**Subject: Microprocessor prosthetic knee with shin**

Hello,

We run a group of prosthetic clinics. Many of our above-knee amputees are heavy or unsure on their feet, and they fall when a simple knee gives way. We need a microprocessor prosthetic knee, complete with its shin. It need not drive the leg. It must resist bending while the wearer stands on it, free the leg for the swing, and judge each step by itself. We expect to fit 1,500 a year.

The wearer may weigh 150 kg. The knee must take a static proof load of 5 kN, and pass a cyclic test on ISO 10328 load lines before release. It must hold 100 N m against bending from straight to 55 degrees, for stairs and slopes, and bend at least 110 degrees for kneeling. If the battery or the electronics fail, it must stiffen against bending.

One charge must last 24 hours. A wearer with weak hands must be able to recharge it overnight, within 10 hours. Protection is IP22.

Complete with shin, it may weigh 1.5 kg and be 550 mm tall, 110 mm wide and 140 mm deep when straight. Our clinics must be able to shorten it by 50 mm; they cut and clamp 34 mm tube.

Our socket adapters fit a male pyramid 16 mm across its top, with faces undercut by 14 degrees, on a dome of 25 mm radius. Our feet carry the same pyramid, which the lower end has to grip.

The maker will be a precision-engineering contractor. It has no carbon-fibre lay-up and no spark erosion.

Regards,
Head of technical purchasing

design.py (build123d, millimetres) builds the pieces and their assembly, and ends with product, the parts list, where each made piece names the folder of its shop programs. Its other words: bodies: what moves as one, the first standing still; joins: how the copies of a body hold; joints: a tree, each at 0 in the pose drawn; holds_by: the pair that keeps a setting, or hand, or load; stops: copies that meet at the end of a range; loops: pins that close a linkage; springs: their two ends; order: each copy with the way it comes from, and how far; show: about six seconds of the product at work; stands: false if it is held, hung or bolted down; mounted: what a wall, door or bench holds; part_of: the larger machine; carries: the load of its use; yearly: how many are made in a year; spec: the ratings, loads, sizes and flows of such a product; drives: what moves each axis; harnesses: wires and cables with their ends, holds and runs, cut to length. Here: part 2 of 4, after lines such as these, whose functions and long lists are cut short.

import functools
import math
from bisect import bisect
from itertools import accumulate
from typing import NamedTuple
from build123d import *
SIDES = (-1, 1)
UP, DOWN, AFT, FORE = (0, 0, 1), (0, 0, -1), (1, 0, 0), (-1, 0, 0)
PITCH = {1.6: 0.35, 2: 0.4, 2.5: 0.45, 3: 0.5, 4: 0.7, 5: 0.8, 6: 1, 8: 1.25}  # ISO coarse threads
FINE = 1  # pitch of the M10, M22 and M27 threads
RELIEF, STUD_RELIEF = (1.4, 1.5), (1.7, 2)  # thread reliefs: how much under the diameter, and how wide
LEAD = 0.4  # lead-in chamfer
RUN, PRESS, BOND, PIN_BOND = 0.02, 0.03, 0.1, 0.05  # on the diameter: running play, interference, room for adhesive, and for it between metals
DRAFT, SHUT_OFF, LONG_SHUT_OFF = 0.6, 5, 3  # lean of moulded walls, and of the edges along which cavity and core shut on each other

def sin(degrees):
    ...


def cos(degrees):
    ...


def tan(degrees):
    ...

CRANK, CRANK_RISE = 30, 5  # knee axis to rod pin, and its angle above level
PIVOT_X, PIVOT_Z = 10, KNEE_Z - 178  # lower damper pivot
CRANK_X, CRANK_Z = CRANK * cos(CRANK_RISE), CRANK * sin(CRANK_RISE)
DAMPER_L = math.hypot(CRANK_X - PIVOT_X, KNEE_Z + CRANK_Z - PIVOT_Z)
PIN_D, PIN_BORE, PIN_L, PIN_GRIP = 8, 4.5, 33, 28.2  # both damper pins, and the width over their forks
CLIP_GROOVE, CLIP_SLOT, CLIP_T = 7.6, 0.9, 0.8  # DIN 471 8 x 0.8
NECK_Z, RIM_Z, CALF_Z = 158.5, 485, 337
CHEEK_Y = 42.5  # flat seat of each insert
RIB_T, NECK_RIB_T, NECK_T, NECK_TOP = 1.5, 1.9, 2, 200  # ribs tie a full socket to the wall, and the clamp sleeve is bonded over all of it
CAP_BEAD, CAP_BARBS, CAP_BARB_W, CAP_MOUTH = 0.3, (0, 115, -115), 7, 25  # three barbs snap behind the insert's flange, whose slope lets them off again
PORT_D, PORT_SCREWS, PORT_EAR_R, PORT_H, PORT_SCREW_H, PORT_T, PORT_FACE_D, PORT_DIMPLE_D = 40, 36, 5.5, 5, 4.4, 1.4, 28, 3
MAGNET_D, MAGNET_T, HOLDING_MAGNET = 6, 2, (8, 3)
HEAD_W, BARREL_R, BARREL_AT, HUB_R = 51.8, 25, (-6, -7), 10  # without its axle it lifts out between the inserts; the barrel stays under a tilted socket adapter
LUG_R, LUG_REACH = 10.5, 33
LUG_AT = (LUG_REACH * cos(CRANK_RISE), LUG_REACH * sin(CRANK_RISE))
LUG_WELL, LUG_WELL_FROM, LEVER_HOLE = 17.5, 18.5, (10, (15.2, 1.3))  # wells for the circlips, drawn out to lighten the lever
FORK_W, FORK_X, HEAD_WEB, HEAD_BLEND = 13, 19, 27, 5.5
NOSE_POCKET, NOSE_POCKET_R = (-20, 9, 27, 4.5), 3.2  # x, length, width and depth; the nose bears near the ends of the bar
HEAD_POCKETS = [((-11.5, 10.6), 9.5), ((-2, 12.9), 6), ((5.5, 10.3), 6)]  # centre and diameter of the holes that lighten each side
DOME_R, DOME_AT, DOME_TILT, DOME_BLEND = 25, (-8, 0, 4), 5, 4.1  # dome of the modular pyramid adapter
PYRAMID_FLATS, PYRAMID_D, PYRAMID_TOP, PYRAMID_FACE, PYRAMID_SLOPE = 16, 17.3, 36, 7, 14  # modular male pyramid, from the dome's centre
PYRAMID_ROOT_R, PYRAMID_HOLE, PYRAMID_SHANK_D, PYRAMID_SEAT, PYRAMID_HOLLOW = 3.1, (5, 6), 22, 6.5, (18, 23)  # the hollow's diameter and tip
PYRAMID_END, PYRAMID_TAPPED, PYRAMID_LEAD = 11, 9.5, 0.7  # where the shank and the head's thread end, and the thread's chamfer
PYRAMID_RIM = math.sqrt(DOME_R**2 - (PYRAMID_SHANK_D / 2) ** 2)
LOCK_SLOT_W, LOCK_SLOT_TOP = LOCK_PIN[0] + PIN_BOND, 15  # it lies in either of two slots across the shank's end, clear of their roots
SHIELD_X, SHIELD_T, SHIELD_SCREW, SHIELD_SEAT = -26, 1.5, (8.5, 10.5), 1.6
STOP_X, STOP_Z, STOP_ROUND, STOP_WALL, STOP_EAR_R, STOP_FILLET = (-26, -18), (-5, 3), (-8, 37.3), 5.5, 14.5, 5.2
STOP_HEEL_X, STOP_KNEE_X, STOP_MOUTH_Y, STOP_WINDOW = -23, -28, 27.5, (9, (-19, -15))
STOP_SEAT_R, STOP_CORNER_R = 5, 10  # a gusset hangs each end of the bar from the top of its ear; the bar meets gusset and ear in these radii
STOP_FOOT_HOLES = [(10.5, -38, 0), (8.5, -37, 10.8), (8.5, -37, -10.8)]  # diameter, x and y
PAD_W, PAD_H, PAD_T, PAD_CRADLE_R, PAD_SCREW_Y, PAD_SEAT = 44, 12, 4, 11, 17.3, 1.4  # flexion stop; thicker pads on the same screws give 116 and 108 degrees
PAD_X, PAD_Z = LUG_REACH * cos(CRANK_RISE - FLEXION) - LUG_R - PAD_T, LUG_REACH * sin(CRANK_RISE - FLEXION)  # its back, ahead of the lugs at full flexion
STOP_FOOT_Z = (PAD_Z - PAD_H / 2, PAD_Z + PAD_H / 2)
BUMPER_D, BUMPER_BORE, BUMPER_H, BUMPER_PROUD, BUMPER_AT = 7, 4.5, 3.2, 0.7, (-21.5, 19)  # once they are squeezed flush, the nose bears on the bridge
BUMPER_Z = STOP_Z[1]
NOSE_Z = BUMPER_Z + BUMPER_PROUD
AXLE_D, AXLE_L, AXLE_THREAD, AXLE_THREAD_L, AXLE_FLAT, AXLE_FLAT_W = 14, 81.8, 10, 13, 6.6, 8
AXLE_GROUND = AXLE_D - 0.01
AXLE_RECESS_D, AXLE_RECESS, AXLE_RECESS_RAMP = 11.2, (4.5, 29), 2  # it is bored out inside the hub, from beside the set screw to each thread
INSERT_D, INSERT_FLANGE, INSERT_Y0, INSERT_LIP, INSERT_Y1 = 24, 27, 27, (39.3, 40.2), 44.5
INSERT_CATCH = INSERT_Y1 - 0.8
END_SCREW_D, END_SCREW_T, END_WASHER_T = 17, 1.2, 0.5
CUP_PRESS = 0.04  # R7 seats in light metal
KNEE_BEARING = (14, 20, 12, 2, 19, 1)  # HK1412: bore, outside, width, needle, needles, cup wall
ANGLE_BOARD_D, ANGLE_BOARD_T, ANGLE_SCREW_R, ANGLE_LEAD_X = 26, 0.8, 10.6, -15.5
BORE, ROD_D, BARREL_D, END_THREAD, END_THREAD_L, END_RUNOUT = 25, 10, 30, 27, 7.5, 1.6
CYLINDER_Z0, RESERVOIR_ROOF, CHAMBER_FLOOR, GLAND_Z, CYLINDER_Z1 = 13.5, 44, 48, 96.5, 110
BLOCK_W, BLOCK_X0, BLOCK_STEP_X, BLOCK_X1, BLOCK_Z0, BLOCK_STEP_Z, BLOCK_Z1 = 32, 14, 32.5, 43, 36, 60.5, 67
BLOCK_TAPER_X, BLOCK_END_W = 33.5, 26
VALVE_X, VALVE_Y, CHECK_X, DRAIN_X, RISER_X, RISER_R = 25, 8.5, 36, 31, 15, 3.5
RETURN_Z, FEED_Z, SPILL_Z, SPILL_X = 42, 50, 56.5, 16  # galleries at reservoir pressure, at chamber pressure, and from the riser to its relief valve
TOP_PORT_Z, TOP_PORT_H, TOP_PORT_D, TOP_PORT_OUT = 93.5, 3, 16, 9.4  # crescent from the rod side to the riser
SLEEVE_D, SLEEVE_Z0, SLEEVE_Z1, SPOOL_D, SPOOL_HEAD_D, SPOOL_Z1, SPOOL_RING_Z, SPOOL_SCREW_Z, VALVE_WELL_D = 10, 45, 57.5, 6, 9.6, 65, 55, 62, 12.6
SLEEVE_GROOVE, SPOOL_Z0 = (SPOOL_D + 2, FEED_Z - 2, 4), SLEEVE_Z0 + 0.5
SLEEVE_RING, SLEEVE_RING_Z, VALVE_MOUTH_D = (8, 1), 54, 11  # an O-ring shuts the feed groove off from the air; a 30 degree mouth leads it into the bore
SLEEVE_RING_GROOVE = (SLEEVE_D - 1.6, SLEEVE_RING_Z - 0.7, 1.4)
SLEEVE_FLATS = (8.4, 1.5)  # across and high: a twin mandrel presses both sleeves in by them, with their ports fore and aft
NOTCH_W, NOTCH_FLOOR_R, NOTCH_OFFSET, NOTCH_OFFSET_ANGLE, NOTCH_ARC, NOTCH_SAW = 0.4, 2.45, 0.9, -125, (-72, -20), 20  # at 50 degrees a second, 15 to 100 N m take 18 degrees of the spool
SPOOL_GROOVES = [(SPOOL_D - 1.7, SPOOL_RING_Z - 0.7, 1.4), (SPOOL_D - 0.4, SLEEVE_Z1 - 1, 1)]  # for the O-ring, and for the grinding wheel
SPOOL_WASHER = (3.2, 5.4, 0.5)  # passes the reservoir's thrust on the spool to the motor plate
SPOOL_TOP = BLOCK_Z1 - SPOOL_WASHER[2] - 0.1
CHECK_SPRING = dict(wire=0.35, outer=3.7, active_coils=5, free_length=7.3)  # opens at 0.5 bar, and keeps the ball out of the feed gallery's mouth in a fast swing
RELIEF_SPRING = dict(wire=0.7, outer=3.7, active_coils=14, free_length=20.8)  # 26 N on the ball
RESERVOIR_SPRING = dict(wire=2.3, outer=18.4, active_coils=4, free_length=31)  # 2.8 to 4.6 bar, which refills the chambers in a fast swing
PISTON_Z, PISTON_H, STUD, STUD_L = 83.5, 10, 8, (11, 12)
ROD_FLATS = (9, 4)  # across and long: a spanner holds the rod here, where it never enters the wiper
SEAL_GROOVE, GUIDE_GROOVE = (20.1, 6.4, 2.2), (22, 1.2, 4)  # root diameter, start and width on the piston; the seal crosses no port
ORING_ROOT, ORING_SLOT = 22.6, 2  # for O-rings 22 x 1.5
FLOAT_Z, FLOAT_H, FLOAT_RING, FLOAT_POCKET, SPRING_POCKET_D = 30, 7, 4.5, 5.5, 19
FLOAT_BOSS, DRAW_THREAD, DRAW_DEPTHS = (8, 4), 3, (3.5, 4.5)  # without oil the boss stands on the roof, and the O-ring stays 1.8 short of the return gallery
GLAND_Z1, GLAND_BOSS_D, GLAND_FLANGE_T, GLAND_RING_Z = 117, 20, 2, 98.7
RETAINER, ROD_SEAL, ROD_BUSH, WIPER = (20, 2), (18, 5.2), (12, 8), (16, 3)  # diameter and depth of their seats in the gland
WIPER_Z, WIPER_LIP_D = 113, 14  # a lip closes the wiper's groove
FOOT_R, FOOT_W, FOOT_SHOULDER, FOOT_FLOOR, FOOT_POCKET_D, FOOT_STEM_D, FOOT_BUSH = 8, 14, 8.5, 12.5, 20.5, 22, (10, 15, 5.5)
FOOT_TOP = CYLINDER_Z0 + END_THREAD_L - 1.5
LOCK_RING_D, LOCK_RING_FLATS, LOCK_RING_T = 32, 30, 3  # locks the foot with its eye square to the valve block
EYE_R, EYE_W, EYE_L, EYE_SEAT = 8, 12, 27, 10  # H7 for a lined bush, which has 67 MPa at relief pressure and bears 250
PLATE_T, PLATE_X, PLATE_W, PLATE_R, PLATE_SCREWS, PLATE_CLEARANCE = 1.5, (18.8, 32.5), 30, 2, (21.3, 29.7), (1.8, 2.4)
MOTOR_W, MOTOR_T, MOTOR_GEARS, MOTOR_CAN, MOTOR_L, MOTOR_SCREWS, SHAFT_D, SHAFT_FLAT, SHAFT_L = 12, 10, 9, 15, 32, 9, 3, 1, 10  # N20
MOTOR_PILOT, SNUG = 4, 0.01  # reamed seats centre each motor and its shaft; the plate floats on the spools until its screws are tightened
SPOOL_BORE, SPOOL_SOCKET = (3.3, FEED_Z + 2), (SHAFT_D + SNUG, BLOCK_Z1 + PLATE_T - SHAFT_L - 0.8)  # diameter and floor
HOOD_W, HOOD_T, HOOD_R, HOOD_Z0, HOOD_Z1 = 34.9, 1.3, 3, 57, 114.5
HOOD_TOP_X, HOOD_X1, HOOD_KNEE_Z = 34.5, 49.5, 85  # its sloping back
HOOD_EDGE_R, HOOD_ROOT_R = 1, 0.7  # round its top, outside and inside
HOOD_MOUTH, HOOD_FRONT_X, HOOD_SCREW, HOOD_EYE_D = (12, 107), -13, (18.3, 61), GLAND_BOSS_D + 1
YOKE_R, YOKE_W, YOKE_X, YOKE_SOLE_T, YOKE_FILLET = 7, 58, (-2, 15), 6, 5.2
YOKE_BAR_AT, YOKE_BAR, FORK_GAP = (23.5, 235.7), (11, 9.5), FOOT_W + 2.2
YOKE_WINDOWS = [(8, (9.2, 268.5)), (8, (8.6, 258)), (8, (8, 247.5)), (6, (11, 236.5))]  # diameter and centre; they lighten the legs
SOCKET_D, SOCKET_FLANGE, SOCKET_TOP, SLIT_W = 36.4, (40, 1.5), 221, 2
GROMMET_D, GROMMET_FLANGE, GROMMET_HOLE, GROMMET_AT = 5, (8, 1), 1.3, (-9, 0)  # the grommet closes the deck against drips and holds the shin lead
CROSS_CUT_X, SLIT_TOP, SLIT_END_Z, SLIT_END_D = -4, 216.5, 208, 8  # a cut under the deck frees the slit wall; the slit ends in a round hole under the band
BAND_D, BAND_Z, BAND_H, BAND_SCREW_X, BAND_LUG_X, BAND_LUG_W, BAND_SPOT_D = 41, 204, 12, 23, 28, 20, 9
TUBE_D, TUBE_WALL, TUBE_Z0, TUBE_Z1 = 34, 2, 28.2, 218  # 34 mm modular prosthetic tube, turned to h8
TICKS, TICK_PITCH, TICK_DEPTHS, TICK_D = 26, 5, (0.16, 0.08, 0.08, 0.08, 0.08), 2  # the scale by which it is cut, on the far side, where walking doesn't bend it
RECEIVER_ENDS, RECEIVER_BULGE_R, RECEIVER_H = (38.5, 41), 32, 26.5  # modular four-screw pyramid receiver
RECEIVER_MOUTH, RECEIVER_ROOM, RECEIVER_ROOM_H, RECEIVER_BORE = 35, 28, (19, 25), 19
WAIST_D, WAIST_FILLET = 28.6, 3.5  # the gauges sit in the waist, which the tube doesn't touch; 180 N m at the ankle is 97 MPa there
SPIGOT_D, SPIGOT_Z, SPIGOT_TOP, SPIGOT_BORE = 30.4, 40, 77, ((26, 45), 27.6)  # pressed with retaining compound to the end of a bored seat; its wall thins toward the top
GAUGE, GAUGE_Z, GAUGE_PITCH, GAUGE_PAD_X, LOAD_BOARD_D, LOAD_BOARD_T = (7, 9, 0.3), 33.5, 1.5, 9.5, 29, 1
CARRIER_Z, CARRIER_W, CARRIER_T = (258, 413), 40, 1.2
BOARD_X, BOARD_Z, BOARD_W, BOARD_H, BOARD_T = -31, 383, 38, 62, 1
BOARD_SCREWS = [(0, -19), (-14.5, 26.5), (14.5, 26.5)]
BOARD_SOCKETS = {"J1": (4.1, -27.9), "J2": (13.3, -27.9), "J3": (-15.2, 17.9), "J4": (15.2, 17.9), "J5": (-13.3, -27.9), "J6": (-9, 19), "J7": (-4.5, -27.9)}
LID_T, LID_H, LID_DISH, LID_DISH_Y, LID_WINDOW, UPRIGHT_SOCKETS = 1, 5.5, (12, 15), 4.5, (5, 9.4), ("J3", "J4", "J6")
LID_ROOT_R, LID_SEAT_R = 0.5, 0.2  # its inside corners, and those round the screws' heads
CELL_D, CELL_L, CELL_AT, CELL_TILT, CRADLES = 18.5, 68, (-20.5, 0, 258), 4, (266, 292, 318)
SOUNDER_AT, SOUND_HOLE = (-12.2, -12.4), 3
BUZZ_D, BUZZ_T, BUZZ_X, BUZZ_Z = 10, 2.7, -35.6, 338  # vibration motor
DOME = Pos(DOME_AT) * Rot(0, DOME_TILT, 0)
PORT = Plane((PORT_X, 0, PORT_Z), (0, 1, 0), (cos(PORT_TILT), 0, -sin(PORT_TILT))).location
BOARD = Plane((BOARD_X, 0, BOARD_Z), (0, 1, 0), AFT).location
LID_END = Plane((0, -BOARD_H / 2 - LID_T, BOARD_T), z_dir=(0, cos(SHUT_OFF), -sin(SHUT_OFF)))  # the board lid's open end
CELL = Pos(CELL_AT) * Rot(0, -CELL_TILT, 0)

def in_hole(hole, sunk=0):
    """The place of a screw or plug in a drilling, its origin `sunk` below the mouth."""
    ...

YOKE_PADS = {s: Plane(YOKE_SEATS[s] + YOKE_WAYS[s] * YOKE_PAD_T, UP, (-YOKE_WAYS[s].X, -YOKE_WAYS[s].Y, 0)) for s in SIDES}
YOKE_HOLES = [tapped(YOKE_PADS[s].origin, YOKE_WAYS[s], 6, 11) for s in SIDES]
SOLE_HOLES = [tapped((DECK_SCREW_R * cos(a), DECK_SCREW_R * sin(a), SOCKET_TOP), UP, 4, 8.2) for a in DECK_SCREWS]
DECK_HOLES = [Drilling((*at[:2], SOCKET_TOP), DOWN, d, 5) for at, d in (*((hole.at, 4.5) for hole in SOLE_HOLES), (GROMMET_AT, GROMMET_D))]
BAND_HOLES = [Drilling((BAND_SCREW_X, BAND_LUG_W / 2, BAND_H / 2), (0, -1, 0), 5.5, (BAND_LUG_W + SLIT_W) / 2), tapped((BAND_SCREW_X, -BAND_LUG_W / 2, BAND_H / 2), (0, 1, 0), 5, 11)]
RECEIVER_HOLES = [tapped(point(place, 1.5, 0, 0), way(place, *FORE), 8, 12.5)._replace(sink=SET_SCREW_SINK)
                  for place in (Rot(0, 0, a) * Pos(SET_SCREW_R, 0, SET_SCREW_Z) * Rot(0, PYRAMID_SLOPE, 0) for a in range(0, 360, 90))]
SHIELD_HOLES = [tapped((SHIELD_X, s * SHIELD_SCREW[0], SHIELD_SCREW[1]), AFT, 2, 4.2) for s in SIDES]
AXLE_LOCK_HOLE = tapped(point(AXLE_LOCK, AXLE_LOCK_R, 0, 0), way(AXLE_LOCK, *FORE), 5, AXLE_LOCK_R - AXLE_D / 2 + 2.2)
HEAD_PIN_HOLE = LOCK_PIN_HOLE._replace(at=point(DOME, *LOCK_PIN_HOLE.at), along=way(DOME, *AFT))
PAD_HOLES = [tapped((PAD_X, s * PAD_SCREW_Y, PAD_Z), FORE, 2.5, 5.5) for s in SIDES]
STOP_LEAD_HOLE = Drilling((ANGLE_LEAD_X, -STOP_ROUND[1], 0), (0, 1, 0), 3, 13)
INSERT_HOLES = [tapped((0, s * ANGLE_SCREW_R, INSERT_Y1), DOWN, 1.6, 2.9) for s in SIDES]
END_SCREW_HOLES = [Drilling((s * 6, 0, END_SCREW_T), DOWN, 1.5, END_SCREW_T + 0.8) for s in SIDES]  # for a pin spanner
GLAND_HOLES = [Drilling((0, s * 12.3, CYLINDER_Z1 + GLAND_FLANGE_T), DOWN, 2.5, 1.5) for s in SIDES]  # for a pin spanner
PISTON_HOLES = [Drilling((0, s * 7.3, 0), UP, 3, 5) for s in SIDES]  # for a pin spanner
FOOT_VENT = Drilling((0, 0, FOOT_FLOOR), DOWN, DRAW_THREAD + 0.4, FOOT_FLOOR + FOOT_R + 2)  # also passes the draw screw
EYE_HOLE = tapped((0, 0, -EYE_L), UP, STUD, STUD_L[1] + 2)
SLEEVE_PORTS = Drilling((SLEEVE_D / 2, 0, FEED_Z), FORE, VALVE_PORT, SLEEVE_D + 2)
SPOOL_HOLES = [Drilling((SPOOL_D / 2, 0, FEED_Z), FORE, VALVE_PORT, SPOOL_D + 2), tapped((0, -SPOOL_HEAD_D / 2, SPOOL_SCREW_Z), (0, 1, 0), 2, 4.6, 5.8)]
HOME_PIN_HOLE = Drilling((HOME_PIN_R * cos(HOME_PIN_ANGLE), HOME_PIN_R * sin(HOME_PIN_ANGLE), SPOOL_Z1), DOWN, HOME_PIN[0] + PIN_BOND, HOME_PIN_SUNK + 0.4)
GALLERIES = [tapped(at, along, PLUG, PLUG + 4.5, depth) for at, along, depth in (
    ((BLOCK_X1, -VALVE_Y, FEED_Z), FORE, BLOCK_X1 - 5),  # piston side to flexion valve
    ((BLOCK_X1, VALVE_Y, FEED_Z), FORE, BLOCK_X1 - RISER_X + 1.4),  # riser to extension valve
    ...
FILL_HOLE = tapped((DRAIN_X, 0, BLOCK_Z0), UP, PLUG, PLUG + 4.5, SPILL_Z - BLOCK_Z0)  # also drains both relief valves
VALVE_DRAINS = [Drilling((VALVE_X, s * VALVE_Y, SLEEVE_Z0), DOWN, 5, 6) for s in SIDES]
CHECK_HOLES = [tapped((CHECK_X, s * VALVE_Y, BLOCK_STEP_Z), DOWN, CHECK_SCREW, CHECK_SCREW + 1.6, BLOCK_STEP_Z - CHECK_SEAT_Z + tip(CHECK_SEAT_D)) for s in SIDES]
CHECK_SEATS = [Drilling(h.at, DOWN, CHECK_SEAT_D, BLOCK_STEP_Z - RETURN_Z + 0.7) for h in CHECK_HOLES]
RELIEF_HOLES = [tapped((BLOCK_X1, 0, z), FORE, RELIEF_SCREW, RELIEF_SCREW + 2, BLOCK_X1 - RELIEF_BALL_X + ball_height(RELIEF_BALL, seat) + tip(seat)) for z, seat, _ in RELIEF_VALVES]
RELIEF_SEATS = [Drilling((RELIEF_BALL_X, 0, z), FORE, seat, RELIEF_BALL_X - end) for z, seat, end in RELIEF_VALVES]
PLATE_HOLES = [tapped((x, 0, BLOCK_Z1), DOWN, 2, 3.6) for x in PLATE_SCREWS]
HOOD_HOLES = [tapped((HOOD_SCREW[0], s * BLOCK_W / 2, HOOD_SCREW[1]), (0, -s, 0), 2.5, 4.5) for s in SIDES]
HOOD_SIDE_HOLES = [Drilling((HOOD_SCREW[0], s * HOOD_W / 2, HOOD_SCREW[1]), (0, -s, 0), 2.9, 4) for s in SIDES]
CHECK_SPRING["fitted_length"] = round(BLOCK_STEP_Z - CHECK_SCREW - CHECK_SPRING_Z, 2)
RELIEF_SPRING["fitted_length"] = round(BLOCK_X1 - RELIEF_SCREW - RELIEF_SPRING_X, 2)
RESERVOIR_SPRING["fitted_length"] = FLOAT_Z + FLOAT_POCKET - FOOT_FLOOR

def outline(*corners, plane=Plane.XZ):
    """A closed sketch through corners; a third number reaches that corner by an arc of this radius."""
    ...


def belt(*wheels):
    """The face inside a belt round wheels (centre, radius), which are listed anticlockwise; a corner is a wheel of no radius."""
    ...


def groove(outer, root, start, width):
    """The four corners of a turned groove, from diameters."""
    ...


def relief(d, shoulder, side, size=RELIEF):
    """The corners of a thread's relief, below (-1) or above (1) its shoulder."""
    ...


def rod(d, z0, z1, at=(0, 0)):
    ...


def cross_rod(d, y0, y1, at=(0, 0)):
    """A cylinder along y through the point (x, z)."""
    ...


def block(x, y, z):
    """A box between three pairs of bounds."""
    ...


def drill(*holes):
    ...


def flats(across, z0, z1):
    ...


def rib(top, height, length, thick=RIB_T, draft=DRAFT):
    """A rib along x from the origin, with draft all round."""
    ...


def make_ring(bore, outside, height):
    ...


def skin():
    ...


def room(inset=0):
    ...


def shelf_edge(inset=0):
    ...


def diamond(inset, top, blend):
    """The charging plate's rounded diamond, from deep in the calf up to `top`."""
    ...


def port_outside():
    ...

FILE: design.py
def port_inside():
    with BuildPart() as hollow:
        add(diamond(PORT_T, PORT_H - PORT_T, 0.5))
        for s in SIDES:
            add(Solid.make_cone(4.9, 5.2, 16, Plane((0, s * (PORT_SCREWS / 2 + 1), -12))), mode=Mode.SUBTRACT)  # screw boss
    return hollow.part


def make_charging_plate():
    with BuildPart() as plate:
        add(port_outside())
        add(port_inside(), mode=Mode.SUBTRACT)
        add(PORT.inverse() * skin(), mode=Mode.SUBTRACT)
    return plate.part


# ---- Knee joint
@functools.cache
def head_profile():
    """The head in side view: barrel, nose, hub and lever."""
    with BuildSketch() as side:
        with Locations(BARREL_AT):
            Circle(BARREL_R)
        with Locations((0, NOSE_Z)):
            Rectangle(80, 40, align=(Align.CENTER, Align.MIN), mode=Mode.INTERSECT)
        add(belt(((0, 0), HUB_R), (LUG_AT, LUG_R)))
        fillet([side.vertices().sort_by_distance(near)[0] for near in ((-HUB_R, NOSE_Z, 0), (15, 12, 0))], HEAD_BLEND)
    return side.sketch


@functools.cache
def lug_well():
    with BuildSketch() as well:
        with PolarLocations((LUG_WELL_FROM + CRANK) / 2, 1, CRANK_RISE):
            SlotCenterToCenter(CRANK - LUG_WELL_FROM, LUG_WELL)
    return well.sketch


def make_knee_head():
    with BuildPart() as head:
        with BuildSketch(Plane.XZ):
            add(head_profile())
            with Locations(Pos(*BARREL_AT) * Rot(0, 0, -60)):
                Circle(BARREL_R)
        extrude(amount=DOME_R + 2 * DOME_BLEND, both=True)
        with Locations(DOME_AT):
            Sphere(DOME_R, rotation=(90, 0, -90))
        fillet(head.faces().filter_by(GeomType.SPHERE).edges(), DOME_BLEND)
        with BuildSketch(Plane.XZ):  # under the nose
            with Locations((0, NOSE_Z)):
                Rectangle(80, 40, align=(Align.CENTER, Align.MAX))
            add(head_profile(), mode=Mode.SUBTRACT)
        extrude(amount=HEAD_W, both=True, mode=Mode.SUBTRACT)
        add(block((SHIELD_X, 50), (-HEAD_W / 2, HEAD_W / 2), (-40, 40)), mode=Mode.INTERSECT)
        for s in SIDES:
            add([cross_rod(d, s * HEAD_WEB / 2, s * HEAD_W, at) for at, d in HEAD_POCKETS], mode=Mode.SUBTRACT)
            extrude(Plane.XZ.offset(s * PIN_GRIP / 2) * lug_well(), amount=s * HEAD_W, mode=Mode.SUBTRACT)
            add(rod(BUMPER_D, 0, BUMPER_Z + BUMPER_H, (BUMPER_AT[0], s * BUMPER_AT[1])), mode=Mode.SUBTRACT)
        with BuildSketch(), Locations((NOSE_POCKET[0], 0)):
            RectangleRounded(*NOSE_POCKET[1:3], NOSE_POCKET_R)
        extrude(amount=NOSE_Z + NOSE_POCKET[3], mode=Mode.SUBTRACT)
        add(block((FORK_X, 50), (-FORK_W / 2, FORK_W / 2), (-30, 30)), mode=Mode.SUBTRACT)
        add([cross_rod(AXLE_D, -HEAD_W, HEAD_W), cross_rod(LEVER_HOLE[0], -HEAD_W, HEAD_W, LEVER_HOLE[1])], mode=Mode.SUBTRACT)
        add(cross_rod(PIN_D, -HEAD_W, HEAD_W, (CRANK_X, CRANK_Z)), mode=Mode.SUBTRACT)
        add([DOME * rod(PYRAMID_SHANK_D - FINE, PYRAMID_SEAT, PYRAMID_TOP), DOME * rod(PYRAMID_SHANK_D, PYRAMID_TAPPED, PYRAMID_TOP)], mode=Mode.SUBTRACT)
        drill(*SHIELD_HOLES, AXLE_LOCK_HOLE, HEAD_PIN_HOLE)
    return head.part


def pyramid_blank():
    shank, r, (hollow, apex) = PYRAMID_SHANK_D / 2, PYRAMID_D / 2, PYRAMID_HOLLOW
    with BuildPart() as blank:
        revolve(outline((0, apex), (hollow / 2, apex - hollow / 2 / tan(70)), (hollow / 2, PYRAMID_END), (shank - PYRAMID_LEAD, PYRAMID_END), (shank, PYRAMID_END + PYRAMID_LEAD),
                        (shank, PYRAMID_RIM), (r + 0.7, math.sqrt(DOME_R**2 - (r + 0.7) ** 2), -DOME_R), (r, DOME_R - 0.7, 1.2),
                        (r, PYRAMID_TOP - 3.5), (r - 1.2, PYRAMID_TOP), (0, PYRAMID_TOP)), Axis.Z)
        add(rod(PYRAMID_HOLE[0], PYRAMID_TOP - PYRAMID_HOLE[1], PYRAMID_TOP), mode=Mode.SUBTRACT)
    return blank.part


@functools.cache
def pyramid_flank():
    """What is cut away beside one face: the slope, and the radius at its root."""
    end = Vector(PYRAMID_FLATS / 2 - PYRAMID_FACE * tan(PYRAMID_SLOPE), PYRAMID_TOP - PYRAMID_FACE)
    x, z, _ = end + Vector(cos(PYRAMID_SLOPE), -1 - sin(PYRAMID_SLOPE)) * PYRAMID_ROOT_R
    return outline((PYRAMID_FLATS / 2, PYRAMID_TOP), (end.X, end.Y), (x, z, -PYRAMID_ROOT_R), (PYRAMID_D, z), (PYRAMID_D, PYRAMID_TOP))


def make_pyramid():
    with BuildPart() as pyramid:
        add(pyramid_blank())
        for angle in range(0, 360, 90):
            extrude(Rot(0, 0, angle) * pyramid_flank(), amount=PYRAMID_D, both=True, mode=Mode.SUBTRACT)
        with BuildSketch(Plane.XY.offset(LOCK_SLOT_TOP)):
            for angle in (0, 90):
                Rectangle(2 * PYRAMID_SHANK_D, LOCK_SLOT_W, rotation=angle)
        extrude(amount=PYRAMID_END - LOCK_SLOT_TOP, mode=Mode.SUBTRACT)
    return pyramid.part


def shield_outside():
    with BuildPart() as body:
        with Locations(DOME_AT):
            Sphere(DOME_R)
        add(Solid.extrude(outline((SHIELD_X, NOSE_Z), (SHIELD_X, 40), (-40, 40), (-40, NOSE_Z + 0.5), plane=Plane.XZ.offset(30)).face(), (0, 60, 0)), mode=Mode.INTERSECT)
        for hole in SHIELD_HOLES:
            add(in_hole(hole) * rod(2.4, -1, 10), mode=Mode.SUBTRACT)
            add(in_hole(hole, -SHIELD_SEAT) * Solid.make_cone(2.1, 2.3, 8), mode=Mode.SUBTRACT)
    return body.part


def shield_inside():
    with BuildPart() as hollow:
        with Locations(DOME_AT):
            Sphere(DOME_R - SHIELD_T)
        for hole in SHIELD_HOLES:
            add(in_hole(hole) * Solid.make_cone(3.2, 3.4, 8), mode=Mode.SUBTRACT)
    return hollow.part


def make_head_shield():
    with BuildPart() as shield:
        add(shield_outside())
        add(shield_inside(), mode=Mode.SUBTRACT)
    return shield.part


def axle_recess(s):
    """The four corners of the recess in the axle's bore on that side, from the thread inward."""
    (inner, outer), bore, wide = AXLE_RECESS, (AXLE_THREAD - FINE) / 2, AXLE_RECESS_D / 2
    return (bore, s * outer), (wide, s * (outer - AXLE_RECESS_RAMP)), (wide, s * (inner + AXLE_RECESS_RAMP)), (bore, s * inner)


def make_axle():
    r, half, bore = AXLE_GROUND / 2, AXLE_L / 2, (AXLE_THREAD - FINE) / 2
    with BuildPart() as axle:
        revolve(outline((bore, -half), (r - 0.3, -half), (r, 0.3 - half), (r, half - 0.3), (r - 0.3, half), (bore, half), *axle_recess(1), *axle_recess(-1)[::-1]), Axis.Z)
        add([rod(AXLE_THREAD, -half, AXLE_THREAD_L - half), rod(AXLE_THREAD, half - AXLE_THREAD_L, half)], mode=Mode.SUBTRACT)
        add(block((AXLE_FLAT, AXLE_D), (-r, r), (-AXLE_FLAT_W / 2, AXLE_FLAT_W / 2)), mode=Mode.SUBTRACT)
    return axle.part


def make_axle_screw():
    r, length = AXLE_THREAD / 2, AXLE_THREAD_L - 1.5
    with BuildPart() as screw:
        revolve(outline((0, -length), (r - 0.6, -length), (r, 0.6 - length), *relief(AXLE_THREAD, 0, -1), (END_SCREW_D / 2, 0),
                        (END_SCREW_D / 2, END_SCREW_T - 0.3), (END_SCREW_D / 2 - 0.3, END_SCREW_T), (0, END_SCREW_T)), Axis.Z)
        add(rod(MAGNET_D + BOND, END_SCREW_T - MAGNET_T, END_SCREW_T), mode=Mode.SUBTRACT)
        drill(*END_SCREW_HOLES)
    return screw.part


def make_cheek_insert():
    r, flange, seat, well = (INSERT_D - PIN_BOND) / 2, INSERT_FLANGE / 2, (KNEE_BEARING[1] - CUP_PRESS) / 2, END_SCREW_D / 2 + 0.3
    with BuildPart() as insert:
        revolve(outline((seat + LEAD, INSERT_Y0), (r - LEAD, INSERT_Y0), (r, INSERT_Y0 + LEAD), (r, CHEEK_Y), (flange - CAP_BEAD - 0.1, CHEEK_Y),
                        (flange - CAP_BEAD - 0.1, INSERT_CATCH - 0.05), (flange, INSERT_CATCH + 0.3), (flange, INSERT_Y1 - 0.3), (flange - 0.3, INSERT_Y1), (well, INSERT_Y1),
                        (well, INSERT_LIP[1]), (AXLE_D / 2 + 0.5, INSERT_LIP[1]), (AXLE_D / 2 + 0.5, INSERT_LIP[0]), (seat, INSERT_LIP[0]), (seat, INSERT_Y0 + LEAD)), Axis.Z)
        drill(*INSERT_HOLES)
    return insert.part


@functools.cache
def stop_side():
    """The bridge in side view: ear, gusset, bar, arm and foot."""
    (sole, instep), toe = STOP_FOOT_Z, STOP_ROUND[0] - STOP_ROUND[1] - 1
    corners = [(0, STOP_Z[1]), (STOP_X[0], STOP_Z[1]), (STOP_KNEE_X, instep), (toe, instep), (toe, sole), (STOP_HEEL_X, sole), (0, STOP_Z[0])]
    with BuildSketch(Plane.XZ) as side:
        Polygon(*corners, align=None)
        add(belt(((0, 0), STOP_EAR_R), (corners[1], 0)))
        fillet([side.vertices().sort_by_distance((*near, 0))[0] for near in (corners[2], (-6, -STOP_EAR_R))], STOP_FILLET)
    return side.sketch


def stop_mouths():
    """Centres and radius of the wheels that bound the room for the head, and under the bar that for its lever."""
    radii, inner = (STOP_CORNER_R, STOP_FILLET), STOP_ROUND[1] - STOP_WALL
    upper, lower = ([(2 * STOP_EAR_R, inner - r), (STOP_X[1] + r, inner - r)] for r in radii)
    lower.append((PAD_X + STOP_FILLET, STOP_MOUTH_Y - STOP_FILLET))
    return [([*half, *((x, -y) for x, y in half[::-1])], r) for half, r in zip((upper, lower), radii)]


def make_stop_bar():
    centre, radius = STOP_ROUND
    with BuildPart() as bar:
        extrude(stop_side(), amount=radius + 1, both=True)
        with BuildSketch(), Locations((centre + radius / 2, 0)):
            SlotCenterToCenter(radius, 2 * radius)
        extrude(amount=50, both=True, mode=Mode.INTERSECT)
        for (wheels, r), amount in zip(stop_mouths(), (50, -50)):
            extrude(Plane.XY.offset(STOP_Z[0]) * belt(*((at, r) for at in wheels)), amount=amount, dir=UP, mode=Mode.SUBTRACT)
        with BuildSketch(Plane.YZ), Locations((0, STOP_Z[1])):  # the nose's seat, between the gussets
            RectangleRounded(2 * (radius - STOP_WALL), 50, STOP_SEAT_R, align=(Align.CENTER, Align.MIN))
        extrude(amount=-50, mode=Mode.SUBTRACT)
        add([cross_rod(INSERT_D, -radius, radius), cross_rod(STOP_WINDOW[0], -radius, radius, STOP_WINDOW[1])], mode=Mode.SUBTRACT)
        add([rod(d, STOP_FOOT_Z[0], 0, at) for d, *at in STOP_FOOT_HOLES], mode=Mode.SUBTRACT)
        drill(*PAD_HOLES, STOP_LEAD_HOLE)
    return bar.part


def make_bumper():
    with BuildPart() as bumper:  # the hole gives the rubber room to bulge
        add(rod(BUMPER_D + 0.3, 0, BUMPER_H))
        chamfer(bumper.edges().sort_by(Axis.Z)[-1], LEAD)
        add(Solid.make_cone(BUMPER_BORE / 2 + 0.1, BUMPER_BORE / 2, BUMPER_H), mode=Mode.SUBTRACT)
    return bumper.part

def make_damper_pin():
    d, half = PIN_D - RUN, PIN_L / 2
    with BuildPart() as pin:
        revolve(outline((PIN_BORE / 2, -half), (d / 2 - LEAD, -half), (d / 2, LEAD - half), *groove(d, CLIP_GROOVE, -PIN_GRIP / 2 - CLIP_SLOT, CLIP_SLOT),
                        *groove(d, CLIP_GROOVE, PIN_GRIP / 2, CLIP_SLOT), (d / 2, half - LEAD), (d / 2 - LEAD, half), (PIN_BORE / 2, half)), Axis.Z)
    return pin.part


# ---- Damper
def top_port_centre():
    return tuple(Vector(RISER_X, VALVE_Y).normalized() * TOP_PORT_OUT)[:2]


def make_cylinder():
    with BuildPart() as cylinder:
        add(rod(BARREL_D, CYLINDER_Z0, CYLINDER_Z1))
        with BuildSketch(Plane.XY.offset(BLOCK_Z0)) as plan:  # valve block
            half = [(0, BARREL_D / 2), (BLOCK_X0, BLOCK_W / 2), (BLOCK_TAPER_X, BLOCK_W / 2), (BLOCK_X1, BLOCK_END_W / 2)]
            Polygon(*((x, -y) for x, y in half), *half[::-1], align=None)
            fillet(plan.vertices().group_by(Axis.X)[-1], 2)
        extrude(amount=BLOCK_Z1 - BLOCK_Z0)
        add(block((BLOCK_STEP_X, 60), (-20, 20), (BLOCK_STEP_Z, BLOCK_Z1)), mode=Mode.SUBTRACT)
        extrude(Plane.XY.offset(BLOCK_Z1) * belt(((0, 0), BARREL_D / 2), ((RISER_X, VALVE_Y), RISER_R)), amount=CYLINDER_Z1 - BLOCK_Z1, dir=UP)
        add([rod(BORE, CYLINDER_Z0, RESERVOIR_ROOF), rod(BORE, CHAMBER_FLOOR, CYLINDER_Z1)], mode=Mode.SUBTRACT)
        for mouth, inward in ((CYLINDER_Z0, 1), (CYLINDER_Z1, -1)):  # thread, run-out and a lead-in for the seals
            core, runout = (END_THREAD - FINE) / 2, END_THREAD_L + END_RUNOUT
            cone = runout + (core - BORE / 2) / tan(30)
            steps = [(0, 0), (END_THREAD / 2, 0), (END_THREAD / 2, END_THREAD_L), (core, END_THREAD_L), (core, runout), (BORE / 2, cone), (0, cone)]
            revolve(outline(*[(r, mouth + inward * depth) for r, depth in steps]), Axis.Z, mode=Mode.SUBTRACT)
        add(rod(TOP_PORT_D, TOP_PORT_Z, TOP_PORT_Z + TOP_PORT_H, top_port_centre()), mode=Mode.SUBTRACT)
        for s in SIDES:
            with Locations((VALVE_X, s * VALVE_Y, SPOOL_Z1)):
                CounterSinkHole(SLEEVE_D / 2, VALVE_MOUTH_D / 2, SPOOL_Z1 - SLEEVE_Z0, 60)
            add(rod(VALVE_WELL_D, SPOOL_Z1, BLOCK_Z1, (VALVE_X, s * VALVE_Y)), mode=Mode.SUBTRACT)
        drill(*VALVE_DRAINS, *CHECK_HOLES, *RELIEF_HOLES, FILL_HOLE, *PLATE_HOLES, *HOOD_HOLES)
        for gallery in GALLERIES:
            drill(gallery)
        drill(*CHECK_SEATS, *RELIEF_SEATS)
    return cylinder.part


def make_gland():
    r, thread, flange_top = (BORE - 2 * RUN) / 2, END_THREAD / 2, CYLINDER_Z1 + GLAND_FLANGE_T
    start = CYLINDER_Z1 - END_THREAD_L + 1.5
    with BuildPart() as gland:
        revolve(outline((ROD_D / 2 + 0.25, GLAND_Z), (r - LEAD, GLAND_Z), (r, GLAND_Z + LEAD), *groove(2 * r, ORING_ROOT, GLAND_RING_Z - ORING_SLOT / 2, ORING_SLOT),
                        (r, start - 0.6), (thread, start + 0.4), *relief(END_THREAD, CYLINDER_Z1, -1), (BARREL_D / 2, CYLINDER_Z1),
                        (BARREL_D / 2, flange_top - LEAD), (BARREL_D / 2 - LEAD, flange_top), (GLAND_BOSS_D / 2, flange_top), (GLAND_BOSS_D / 2, GLAND_Z1 - LEAD),
                        (GLAND_BOSS_D / 2 - LEAD, GLAND_Z1), (ROD_D / 2 + 0.25, GLAND_Z1)), Axis.Z)
        seats = (RETAINER, ROD_SEAL, ROD_BUSH)
        for (d, _), depth in zip(seats, accumulate(seat[1] for seat in seats)):
            add(rod(d, GLAND_Z, GLAND_Z + depth), mode=Mode.SUBTRACT)
        add([rod(WIPER[0], WIPER_Z, WIPER_Z + WIPER[1]), rod(WIPER_LIP_D, WIPER_Z, GLAND_Z1)], mode=Mode.SUBTRACT)
        chamfer([gland.edges().filter_by(GeomType.CIRCLE).group_by(Axis.Z)[k].sort_by(SortBy.RADIUS)[0] for k in (0, -1)], 0.3)
        drill(*GLAND_HOLES)
    return gland.part


def make_seal_retainer():
    with BuildPart() as ring:
        add(make_ring(ROD_D + 0.8, RETAINER[0] + 2 * PRESS, RETAINER[1]))
        chamfer(ring.edges().group_by(Axis.Z)[-1].sort_by(SortBy.RADIUS)[-1], 0.3)
    return ring.part


def make_piston_rod():
    d, z0, z1 = ROD_D - RUN, PISTON_Z + PISTON_H, DAMPER_L - EYE_L
    low, high, r = z0 - STUD_L[0], z1 + STUD_L[1], STUD / 2
    with BuildPart() as piston_rod:
        revolve(outline((0, low), (r - 0.8, low), (r, low + 0.8), *relief(STUD, z0, -1, STUD_RELIEF), (d / 2 - 0.3, z0), (d / 2, z0 + 0.8),
                        (d / 2, z1 - 0.8), (d / 2 - 0.3, z1), *relief(STUD, z1, 1, STUD_RELIEF), (r, high - 0.8), (r - 0.8, high), (0, high)), Axis.Z)
        flats(ROD_FLATS[0], z1 - ROD_FLATS[1], z1)
    return piston_rod.part


def make_piston():
    d = BORE - 0.3
    with BuildPart() as piston:
        revolve(outline((STUD / 2, 0), (d / 2 - LEAD, 0), (d / 2, LEAD), *groove(d, *GUIDE_GROOVE), *groove(d, *SEAL_GROOVE),
                        (d / 2, PISTON_H - LEAD), (d / 2 - LEAD, PISTON_H), (STUD / 2, PISTON_H)), Axis.Z)
        drill(*PISTON_HOLES)
    return piston.part


def make_reservoir_piston():
    d, boss, top = BORE - 0.1, FLOAT_BOSS[0] / 2, FLOAT_H + FLOAT_BOSS[1]
    with BuildPart() as piston:
        revolve(outline((0, 0), (d / 2 - LEAD, 0), (d / 2, LEAD), *groove(d, ORING_ROOT, FLOAT_RING - ORING_SLOT / 2, ORING_SLOT),
                        (d / 2, FLOAT_H - LEAD), (d / 2 - LEAD, FLOAT_H), (boss, FLOAT_H), (boss, top - LEAD), (boss - LEAD, top), (0, top)), Axis.Z)
        add(rod(SPRING_POCKET_D, 0, FLOAT_POCKET), mode=Mode.SUBTRACT)
        for size, depth in zip((DRAW_THREAD, DRAW_THREAD - PITCH[DRAW_THREAD]), DRAW_DEPTHS):
            add(rod(size, 0, FLOAT_POCKET + depth), mode=Mode.SUBTRACT)
    return piston.part


def foot_blank():
    r, stem, pocket = END_THREAD / 2, FOOT_STEM_D / 2, FOOT_POCKET_D / 2
    with BuildPart() as blank:
        revolve(outline((0, -FOOT_R - 0.5), (stem, -FOOT_R - 0.5), (stem, FOOT_SHOULDER), (r - 0.6, FOOT_SHOULDER), (r, FOOT_SHOULDER + 0.6),
                        (r, FOOT_TOP - 0.6), (r - 0.6, FOOT_TOP), (pocket, FOOT_TOP), (pocket, FOOT_FLOOR), (0, FOOT_FLOOR)), Axis.Z)
    return blank.part


def make_damper_foot():
    with BuildPart() as foot:
        add(foot_blank())
        split(bisect_by=Plane.XY.offset(FOOT_SHOULDER))
        extrude(outline((FOOT_R, FOOT_SHOULDER), (FOOT_R, 0), (0, -FOOT_R, FOOT_R), (-FOOT_R, 0, FOOT_R), (-FOOT_R, FOOT_SHOULDER)), amount=FOOT_W / 2, both=True)
        add(cross_rod(FOOT_BUSH[0], -FOOT_W, FOOT_W), mode=Mode.SUBTRACT)
        drill(FOOT_VENT)
    return foot.part


def make_lock_ring():
    with BuildPart() as ring:
        add(make_ring(END_THREAD, LOCK_RING_D, LOCK_RING_T))
        flats(LOCK_RING_FLATS, 0, LOCK_RING_T)
    return ring.part


def make_rod_eye():
    with BuildPart() as eye:
        with BuildSketch(Plane.XZ) as side:
            Circle(EYE_R)
            Rectangle(EYE_W, EYE_L, align=(Align.CENTER, Align.MAX))
            fillet([v for v in side.vertices() if -EYE_R < v.Y < -1], 8)
            Circle(EYE_SEAT / 2, mode=Mode.SUBTRACT)
        extrude(amount=EYE_W / 2, both=True)
        chamfer([e for f in eye.faces().filter_by(Axis.Y) for e in f.edges()], LEAD)
        drill(EYE_HOLE)
    return eye.part


def make_valve_sleeve():
    d = SLEEVE_D + PRESS
    with BuildPart() as sleeve:  # the groove feeds two opposite ports, so that pressure doesn't load the spool
        revolve(outline((SPOOL_D / 2, SLEEVE_Z0), (d / 2 - LEAD, SLEEVE_Z0), (d / 2, SLEEVE_Z0 + 2 * LEAD), *groove(d, *SLEEVE_GROOVE), *groove(d, *SLEEVE_RING_GROOVE),
                        (d / 2, SLEEVE_Z1), (SPOOL_D / 2 + LEAD, SLEEVE_Z1), (SPOOL_D / 2, SLEEVE_Z1 - 2 * LEAD)), Axis.Z)
        drill(SLEEVE_PORTS)
        flats(SLEEVE_FLATS[0], SLEEVE_Z1 - SLEEVE_FLATS[1], SLEEVE_Z1)
    return sleeve.part


def notch_arcs():
    """Behind each of the spool's ports a saw's centre swings on such an arc, and leaves a notch that grows shallower."""
    offset = Vector(NOTCH_OFFSET, 0).rotate(Axis.Z, NOTCH_OFFSET_ANGLE)
    return [Rot(0, 0, angle) * Pos(offset) * Edge.make_circle(NOTCH_FLOOR_R + NOTCH_SAW / 2, start_angle=NOTCH_ARC[0], end_angle=NOTCH_ARC[1]) for angle in (0, 180)]


def make_valve_spool():
    d, z0, head, nose = SPOOL_D - RUN, SPOOL_Z0, SPOOL_HEAD_D / 2, SPOOL_WASHER[1] / 2
    with BuildPart() as spool:
        revolve(outline((0, z0), (d / 2 - LEAD, z0), (d / 2, z0 + LEAD), *groove(d, *SPOOL_GROOVES[0]), *groove(d, *SPOOL_GROOVES[1])[:3],
                        (head, SLEEVE_Z1), (head, SPOOL_Z1 - LEAD), (head - LEAD, SPOOL_Z1), (nose, SPOOL_Z1), (nose, SPOOL_TOP), (0, SPOOL_TOP)), Axis.Z)
        add([rod(SPOOL_BORE[0], z0, SPOOL_BORE[1]), rod(*SPOOL_SOCKET, SPOOL_TOP)], mode=Mode.SUBTRACT)
        drill(*SPOOL_HOLES, HOME_PIN_HOLE)
        for arc in notch_arcs():
            with BuildSketch(Plane.XY.offset(FEED_Z)):
                SlotArc(arc, NOTCH_SAW)
            extrude(amount=NOTCH_W / 2, both=True, mode=Mode.SUBTRACT)
    return spool.part


def make_motor_plate():
    with BuildPart() as plate:
        with BuildSketch():
            with Locations((sum(PLATE_X) / 2, 0)):
                RectangleRounded(PLATE_X[1] - PLATE_X[0], PLATE_W, PLATE_R)
            with Locations([(VALVE_X, s * VALVE_Y) for s in SIDES]):
                Circle((MOTOR_PILOT + SNUG) / 2, mode=Mode.SUBTRACT)
                with GridLocations(MOTOR_SCREWS, 0, 2, 1):
                    Circle(PLATE_CLEARANCE[0] / 2, mode=Mode.SUBTRACT)
            with Locations([(x, 0) for x in PLATE_SCREWS]):
                Circle(PLATE_CLEARANCE[1] / 2, mode=Mode.SUBTRACT)
        extrude(amount=PLATE_T)
    return plate.part


def hood_body(inset):
    half, back, top = HOOD_W / 2 - inset, HOOD_X1 - inset, HOOD_Z1 - inset
    slope = Plane((HOOD_TOP_X, 0, HOOD_Z1), z_dir=(HOOD_Z1 - HOOD_KNEE_Z, 0, HOOD_X1 - HOOD_TOP_X)).offset(-inset)
    with BuildPart() as body:
        extrude(outline((back, -half), (back, half), (0, half), (-half, 0, -half), (0, -half, -half), plane=Plane.XY.offset(HOOD_Z0)), amount=top - HOOD_Z0, taper=DRAFT)
        split(bisect_by=slope, keep=Keep.BOTTOM)
        fillet([e for e in body.edges().filter_by(Axis.Y) if HOOD_Z0 + 1 < e.center().Z < top - 1], 20 - inset)
        fillet([e for e in body.edges() if e.center().X > VALVE_X and abs(e.center().Y) > 1 and HOOD_Z0 + 1 < e.center().Z < top - 1], HOOD_R - inset)
        fillet(body.edges().group_by(Axis.Z)[-1], HOOD_ROOT_R if inset else HOOD_EDGE_R)
    return body.part


def hood_mouth():
    """The hood is open at the front, where the barrel and the motor leads come out, and ends behind the barrel's face."""
    (x, z), top = HOOD_MOUTH, HOOD_Z1 + 1
    bend = Vector(x - 6, z - 6) + Vector(cos(LONG_SHUT_OFF), sin(LONG_SHUT_OFF)) * 6
    foot = (bend.X + (bend.Y - HOOD_Z0) * tan(LONG_SHUT_OFF), HOOD_Z0)
    side = outline(foot, (bend.X, bend.Y), (x - 6, z, -6), (HOOD_FRONT_X + 1, z), (HOOD_FRONT_X, top), (-40, top), (-40, HOOD_Z0), plane=Plane.XZ.offset(40))
    return Solid.extrude(side.face(), (0, 80, 0))


def make_valve_cover():
    with BuildPart() as hood:
        add(hood_body(0))
        add(hood_body(HOOD_T), mode=Mode.SUBTRACT)
        add([hood_mouth(), rod(HOOD_EYE_D, CYLINDER_Z1, HOOD_Z1)], mode=Mode.SUBTRACT)
        drill(*HOOD_SIDE_HOLES)
    return hood.part


# ---- Lower pivot, clamp and tube
def make_pivot_yoke():
    pin, sole = (PIVOT_X, PIVOT_Z), [((x, SOCKET_TOP), 0) for x in YOKE_X]
    with BuildPart() as yoke:
        with BuildSketch(Plane.XZ) as legs:
            add(belt(*sole, (pin, YOKE_R)))
            with Locations(YOKE_BAR_AT):
                Rectangle(YOKE_BAR_AT[0] - PIVOT_X, YOKE_BAR[1], align=(Align.MAX, Align.CENTER))
            fillet([v for v in legs.vertices() if v.X < YOKE_BAR_AT[0] - 1 and abs(v.Y - YOKE_BAR_AT[1]) < YOKE_BAR[1]], 6.2)
        extrude(amount=PIN_GRIP / 2, both=True)
        with BuildSketch(Plane.XZ), Locations(YOKE_BAR_AT):  # arms
            RectangleRounded(*YOKE_BAR, 4)
        extrude(amount=YOKE_W / 2, both=True)
        with BuildSketch(Plane.YZ), Locations((0, SOCKET_TOP + YOKE_SOLE_T)):  # fork
            RectangleRounded(FORK_GAP, 100, YOKE_FILLET, align=(Align.CENTER, Align.MIN))
        extrude(amount=YOKE_W, both=True, mode=Mode.SUBTRACT)
        add([YOKE_PADS[s] * block((-10, 10), (-15, 15), (0, 10)) for s in SIDES], mode=Mode.SUBTRACT)
        add([cross_rod(d, -YOKE_W, YOKE_W, at) for d, at in (*YOKE_WINDOWS, (PIN_D, pin))], mode=Mode.SUBTRACT)
        drill(*YOKE_HOLES, *SOLE_HOLES)
    return yoke.part


def socket_blank():
    r, bore, flange, shoulder = SOCKET_D / 2, TUBE_D / 2 + 0.02, SOCKET_FLANGE[0] / 2, NECK_Z + SOCKET_FLANGE[1]  # the tube's seat is 34 H8
    with BuildPart() as blank:
        revolve(outline((bore + 0.8, NECK_Z), (flange, NECK_Z), (flange, shoulder), (r + (NECK_TOP - shoulder) * tan(DRAFT), shoulder), (r, NECK_TOP),
                        (r, SOCKET_TOP - LEAD), (r - LEAD, SOCKET_TOP), (0, SOCKET_TOP), (0, TUBE_Z1), (bore, TUBE_Z1), (bore, NECK_Z + 0.8)), Axis.Z)
    return blank.part


def make_clamp_sleeve():
    with BuildPart() as sleeve:
        add(socket_blank())
        with BuildSketch(Plane.YZ):
            SlotCenterPoint((0, (SLIT_TOP + SLIT_END_Z) / 2), (0, SLIT_TOP), SLIT_W)
            with Locations((0, SLIT_END_Z)):
                Circle(SLIT_END_D / 2)
        extrude(amount=-SOCKET_D, mode=Mode.SUBTRACT)
        add(block((-SOCKET_D, CROSS_CUT_X), (-SOCKET_D, SOCKET_D), (TUBE_Z1 - SLIT_W, TUBE_Z1)), mode=Mode.SUBTRACT)
        drill(*DECK_HOLES)
    return sleeve.part


def make_tube_grommet():
    (rim, thick), stem, hole, deep = GROMMET_FLANGE, GROMMET_D / 2 + 0.15, GROMMET_HOLE / 2, SOCKET_TOP - TUBE_Z1
    with BuildPart() as grommet:
        revolve(outline((hole + 0.1, -deep), (stem - LEAD, -deep), (stem, LEAD - deep), (stem, 0), (rim / 2, 0), (rim / 2 - 0.2, thick), (hole, thick), (hole, 0)), Axis.Z)
    return grommet.part


def make_clamp_band():
    with BuildPart() as band:
        with BuildSketch() as plan:
            Circle(BAND_D / 2)
            Rectangle(BAND_LUG_X, BAND_LUG_W, align=(Align.MIN, Align.CENTER))
            fillet([v for v in plan.vertices() if 0 < v.X < BAND_D / 2], 3.2)
            fillet(plan.vertices().group_by(Axis.X)[-1], 0.6)
            Circle(SOCKET_D / 2 + 0.02, mode=Mode.SUBTRACT)
            Rectangle(BAND_D, SLIT_W, align=(Align.MIN, Align.CENTER), mode=Mode.SUBTRACT)
        extrude(amount=BAND_H)
        drill(*BAND_HOLES)
        add(in_hole(BAND_HOLES[0]) * rod(BAND_SPOT_D, 0, 10), mode=Mode.SUBTRACT)
    return band.part


def ticks():
    """Height and depth of each tick, from the top down; every fifth is deeper, and so longer."""
    return [(TUBE_Z1 - TUBE_Z0 - k * TICK_PITCH, TICK_DEPTHS[k % len(TICK_DEPTHS)]) for k in range(1, TICKS)]


def make_tube():
    r, bore, seat, length = TUBE_D / 2, TUBE_D / 2 - TUBE_WALL, SPIGOT_TOP - TUBE_Z0, TUBE_Z1 - TUBE_Z0
    with BuildPart() as tube:
        revolve(outline((SPIGOT_D / 2 + 0.3, 0), (r, 0), (r, length - 0.5), (r - 0.5, length), (bore, length), (bore, seat), (SPIGOT_D / 2, seat - 0.4), (SPIGOT_D / 2, 0.5)), Axis.Z)
        with Locations([(0, r + TICK_D / 2 - depth, z) for z, depth in ticks()]):
            Cylinder(TICK_D / 2, r, rotation=(0, 90, 0), mode=Mode.SUBTRACT)
    return tube.part


def receiver_blank():
    spigot, waist, mouth, cave, bore = (SPIGOT_D + CUP_PRESS) / 2, WAIST_D / 2, RECEIVER_MOUTH / 2, RECEIVER_ROOM / 2, RECEIVER_BORE / 2
    (foot, top), ((wide, wide_z), widest) = (d / 2 for d in RECEIVER_ENDS), SPIGOT_BORE
    with BuildPart() as blank:
        revolve(outline((mouth, 0, DOME_R), (foot - 0.8, 0), (foot, 0.6), (top, RECEIVER_H - 0.6, -RECEIVER_BULGE_R), (top - 0.8, RECEIVER_H), (waist + WAIST_FILLET, RECEIVER_H),
                        (waist, RECEIVER_H + WAIST_FILLET, WAIST_FILLET), (waist, SPIGOT_Z - 3), (spigot, SPIGOT_Z), (spigot, SPIGOT_TOP - 0.44), (TUBE_D / 2 - TUBE_WALL, SPIGOT_TOP),
                        (widest / 2, SPIGOT_TOP), (wide / 2, wide_z), (bore, SPIGOT_Z - 1), (bore, RECEIVER_ROOM_H[1]), (cave, RECEIVER_ROOM_H[0]),
                        (cave, math.sqrt(DOME_R**2 - cave**2) - math.sqrt(DOME_R**2 - mouth**2))), Axis.Z)
    return blank.part


def make_receiver():
    with BuildPart() as receiver:
        add(Rot(0, 0, 45) * receiver_blank())
        drill(*RECEIVER_HOLES)
    return receiver.part


# ---- Electronics
@functools.cache
def lining(inset):
    """The frame's front wall, with the foot of its shelf, set in by so much."""
    return room(inset) & shelf_edge(inset)


def carrier_bounds():
    return block((-60, -15), (-CARRIER_W / 2, CARRIER_W / 2), CARRIER_Z)


@functools.cache
def carrier_features():
    """Bosses and cradles, drawn from their tops forward through the carrier's wall."""
    with BuildPart() as features:
        for post in BOARD_SCREWS:
            add(BOARD * Pos(*post, -25) * Solid.make_cone(2.7, 2.3, 25))
            add(BOARD * Pos(*post, -7) * Solid.make_cone(0.8, 0.9, 7), mode=Mode.SUBTRACT)
        add(Plane.YZ.offset(BUZZ_X) * Pos(0, BUZZ_Z, -8) * Solid.make_cone(BUZZ_D / 2 + 0.3, BUZZ_D / 2, 8))
        for z in CRADLES:
            add(Plane.YZ.offset(CELL_AT[0] - 1 - (z - CELL_AT[2]) * tan(CELL_TILT)) * Pos(-11, z, 0) * rib(0, 20, 22))
        add(CELL * rod(CELL_D + BOND, 0, CELL_L), mode=Mode.SUBTRACT)
    return features.part


def carrier_inside():
    return lining(CARRIER_T + BOND / 2) - carrier_features()


def make_carrier():
    with BuildPart() as carrier:
        add(lining(BOND / 2))
        add(carrier_bounds(), mode=Mode.INTERSECT)
        add(carrier_inside(), mode=Mode.SUBTRACT)
    return carrier.part


def on_wall(y, z):
    """The place of what is bonded inside the frame's front wall."""
    at, normal = room().find_intersection_points(Axis((-80, y, z), AFT))[0]
    return Plane(at - normal * BOND, Vector(UP) - normal * normal.Z, -normal).location


def make_flexion_stop():
    with BuildPart() as pad:  # hollowed to the lugs, so that all of its face bears
        with BuildSketch():
            RectangleRounded(PAD_W, PAD_H, 2)
        extrude(amount=2 * PAD_T, taper=2)
        with Locations((0, 0, PAD_T + PAD_CRADLE_R)):
            Cylinder(PAD_CRADLE_R, PAD_W, rotation=(0, -90, 0), mode=Mode.SUBTRACT)
        with Locations([(s * PAD_SCREW_Y, 0, 2 * PAD_T) for s in SIDES]):
            CounterBoreHole(1.35, 2.6, 2 * PAD_T - PAD_SEAT)
    return pad.part


def lid_outside():
    top = Plane.XY.offset(BOARD_T + LID_H)
    with BuildPart() as body:
        with BuildSketch(Plane.XY.offset(BOARD_T)), Locations((0, -3)):
            RectangleRounded(BOARD_W + 2 * LID_T, BOARD_H + 6 + 2 * LID_T, 2 * LID_T)
        extrude(amount=LID_H, taper=1)
        fillet(body.edges().group_by(Axis.Z)[-1], LID_ROOT_R + LID_T)
        split(bisect_by=LID_END)
        with BuildSketch(top), Locations((0, LID_DISH_Y)):  # clears the damper at full flexion
            RectangleRounded(*LID_DISH, 3)
        extrude(amount=-LID_T, taper=30, mode=Mode.SUBTRACT)
        fillet(body.edges(Select.LAST).filter_by(Plane.XY), LID_ROOT_R)
        with BuildSketch(top), Locations([BOARD_SOCKETS[ref] for ref in UPRIGHT_SOCKETS]):
            RectangleRounded(*LID_WINDOW, 0.6)
        extrude(amount=-LID_T, mode=Mode.SUBTRACT)
        add(rod(SOUND_HOLE, LID_H, LID_H + LID_T, SOUNDER_AT), mode=Mode.SUBTRACT)
        for at in BOARD_SCREWS:
            add([rod(2.4, 0, LID_H, at), Pos(*at, BOARD_T + LID_T) * Solid.make_cone(2.3, 2.4, LID_H)], mode=Mode.SUBTRACT)
        fillet([seat.outer_wire().edge() for seat in body.faces().filter_by(Axis.Z).group_by(Axis.Z)[1]], LID_SEAT_R)
    return body.part


def lid_inside():
    """It opens downward, where the plugs go in, so that drips run off."""
    with BuildPart() as hollow:
        with BuildSketch(Plane.XY.offset(BOARD_T)), Locations((0, -3)):
            RectangleRounded(BOARD_W, BOARD_H + 6, LID_T)
        extrude(amount=LID_H - LID_T, taper=1)
        with BuildSketch(Plane.XY.offset(BOARD_T + LID_H - LID_T)), Locations((0, LID_DISH_Y)):
            RectangleRounded(*(size + LID_T for size in LID_DISH), 3.5)
        extrude(amount=-LID_T, taper=30, mode=Mode.SUBTRACT)
        add([Pos(*at) * Solid.make_cone(3.2, 3.32, BOARD_T + LID_H) for at in BOARD_SCREWS], mode=Mode.SUBTRACT)
        fillet(hollow.faces().filter_by(Axis.Z).sort_by(Axis.Z)[1:].edges(), LID_ROOT_R)
        split(bisect_by=LID_END)
    return hollow.part


def make_board_lid():
    with BuildPart() as lid:
        add(lid_outside())
        add(lid_inside(), mode=Mode.SUBTRACT)
    return lid.part


def make_main_board():
    with BuildPart() as board:
        with BuildSketch():
            RectangleRounded(BOARD_W, BOARD_H, 1)
            with Locations(BOARD_SCREWS):
                Circle(1.2, mode=Mode.SUBTRACT)
        extrude(amount=BOARD_T)
    return board.part


def make_angle_board():
    with BuildPart() as board:
        with BuildSketch() as plan:
            Circle(ANGLE_BOARD_D / 2)
            Rectangle(1.8 - ANGLE_LEAD_X, 4.2, align=(Align.MAX, Align.CENTER))  # tab for the lead
            fillet([v for v in plan.vertices() if v.X < 0 and abs(v.Y) > 1], 0.6)
            with Locations([(0, s * ANGLE_SCREW_R) for s in SIDES]):
                Circle(0.9, mode=Mode.SUBTRACT)
        extrude(amount=ANGLE_BOARD_T)
    return board.part


def make_load_board():
    with BuildPart() as board:
        add(rod(LOAD_BOARD_D, 0, LOAD_BOARD_T))
    return board.part


def make_spring(spring):
    return make_ring(spring["outer"] - 2 * spring["wire"], spring["outer"], spring["fitted_length"])

def make_check_spring():
    return make_spring(CHECK_SPRING)


def make_relief_spring():
    return make_spring(RELIEF_SPRING)


def make_reservoir_spring():
    return make_spring(RESERVOIR_SPRING)


# ---- Bought parts
HEADS = {("ISO4762", 2): (3.8, 2, 1.5), ("ISO4762", 4): (7, 4, 3), ("ISO4762", 5): (8.5, 5, 4), ("ISO7380", 2.5): (4.7, 1.3, 1.5), ("ISO7380", 4): (7.6, 2.2, 2.5), ("ISO7380", 6): (10.5, 3.3, 4),
         ("ISO10642", 3): (6.72, 1.86, 2), ("ISO7045", 1.6): (3.2, 1.3, 1), ("TAPPING", 2.2): (4.2, 1.8, 1.3)}  # head diameter, height, key


def make_screw(standard, d, length):
    across, high, key = HEADS[standard, d]
    r, rim, top = d / 2, across / 2, 0 if standard == "ISO10642" else high
    end = [(0.2, -length), (r, 0.8 * d - length)] if standard == "TAPPING" else [(0.78 * r, -length), (r, 0.22 * r - length)]
    pan = [(r, 0), (rim, 0), (rim, 0.5 * high), (0.63 * rim, high, -rim)]
    head = {"ISO4762": [(r, 0), (rim, 0), (rim, 0.9 * high), (0.9 * rim, high)], "ISO10642": [(r, -high), (rim, 0)],
            "ISO7380": [(r, 0), (rim, 0), (rim, 0.15 * high), (0.46 * rim, high, -1.1 * rim)]}.get(standard, pan)
    with BuildPart() as screw:
        revolve(outline((0, -length), *end, *head, (0, top)), Axis.Z)
        with BuildSketch(Plane.XY.offset(top)):
            RegularPolygon(key / 2, 6, major_radius=False)
        extrude(amount=-0.55 * high, mode=Mode.SUBTRACT)
    return screw.part


def make_set_screw(d, length):
    with BuildPart() as screw:
        add(rod(d, -length, 0))
        chamfer(screw.edges().sort_by(Axis.Z)[0], min(0.6, 0.12 * d))
        with BuildSketch():
            RegularPolygon(d / 4, 6, major_radius=False)
        extrude(amount=-0.4 * length, mode=Mode.SUBTRACT)
    return screw.part


def make_oring(bore, cord):
    with BuildPart() as ring:
        Torus((bore + cord) / 2, cord / 2)
    return ring.part


def make_slit_ring(bore, outside, height):
    with BuildPart() as ring:
        add(make_ring(bore, outside, height))
        with Locations(Pos(-bore / 2, 0, height / 2) * Rot(45, 0, 0)):
            Box(outside - bore + 2, 0.3, 3 * height, mode=Mode.SUBTRACT)  # scarf cut
    return ring.part


def make_threaded_insert():
    with BuildPart() as insert:
        add(rod(4, -4, 0))
        add(rod(3, -4, 0), mode=Mode.SUBTRACT)
    return insert.part


def make_ball(d):
    with BuildPart() as ball:
        Sphere(d / 2)
    return ball.part
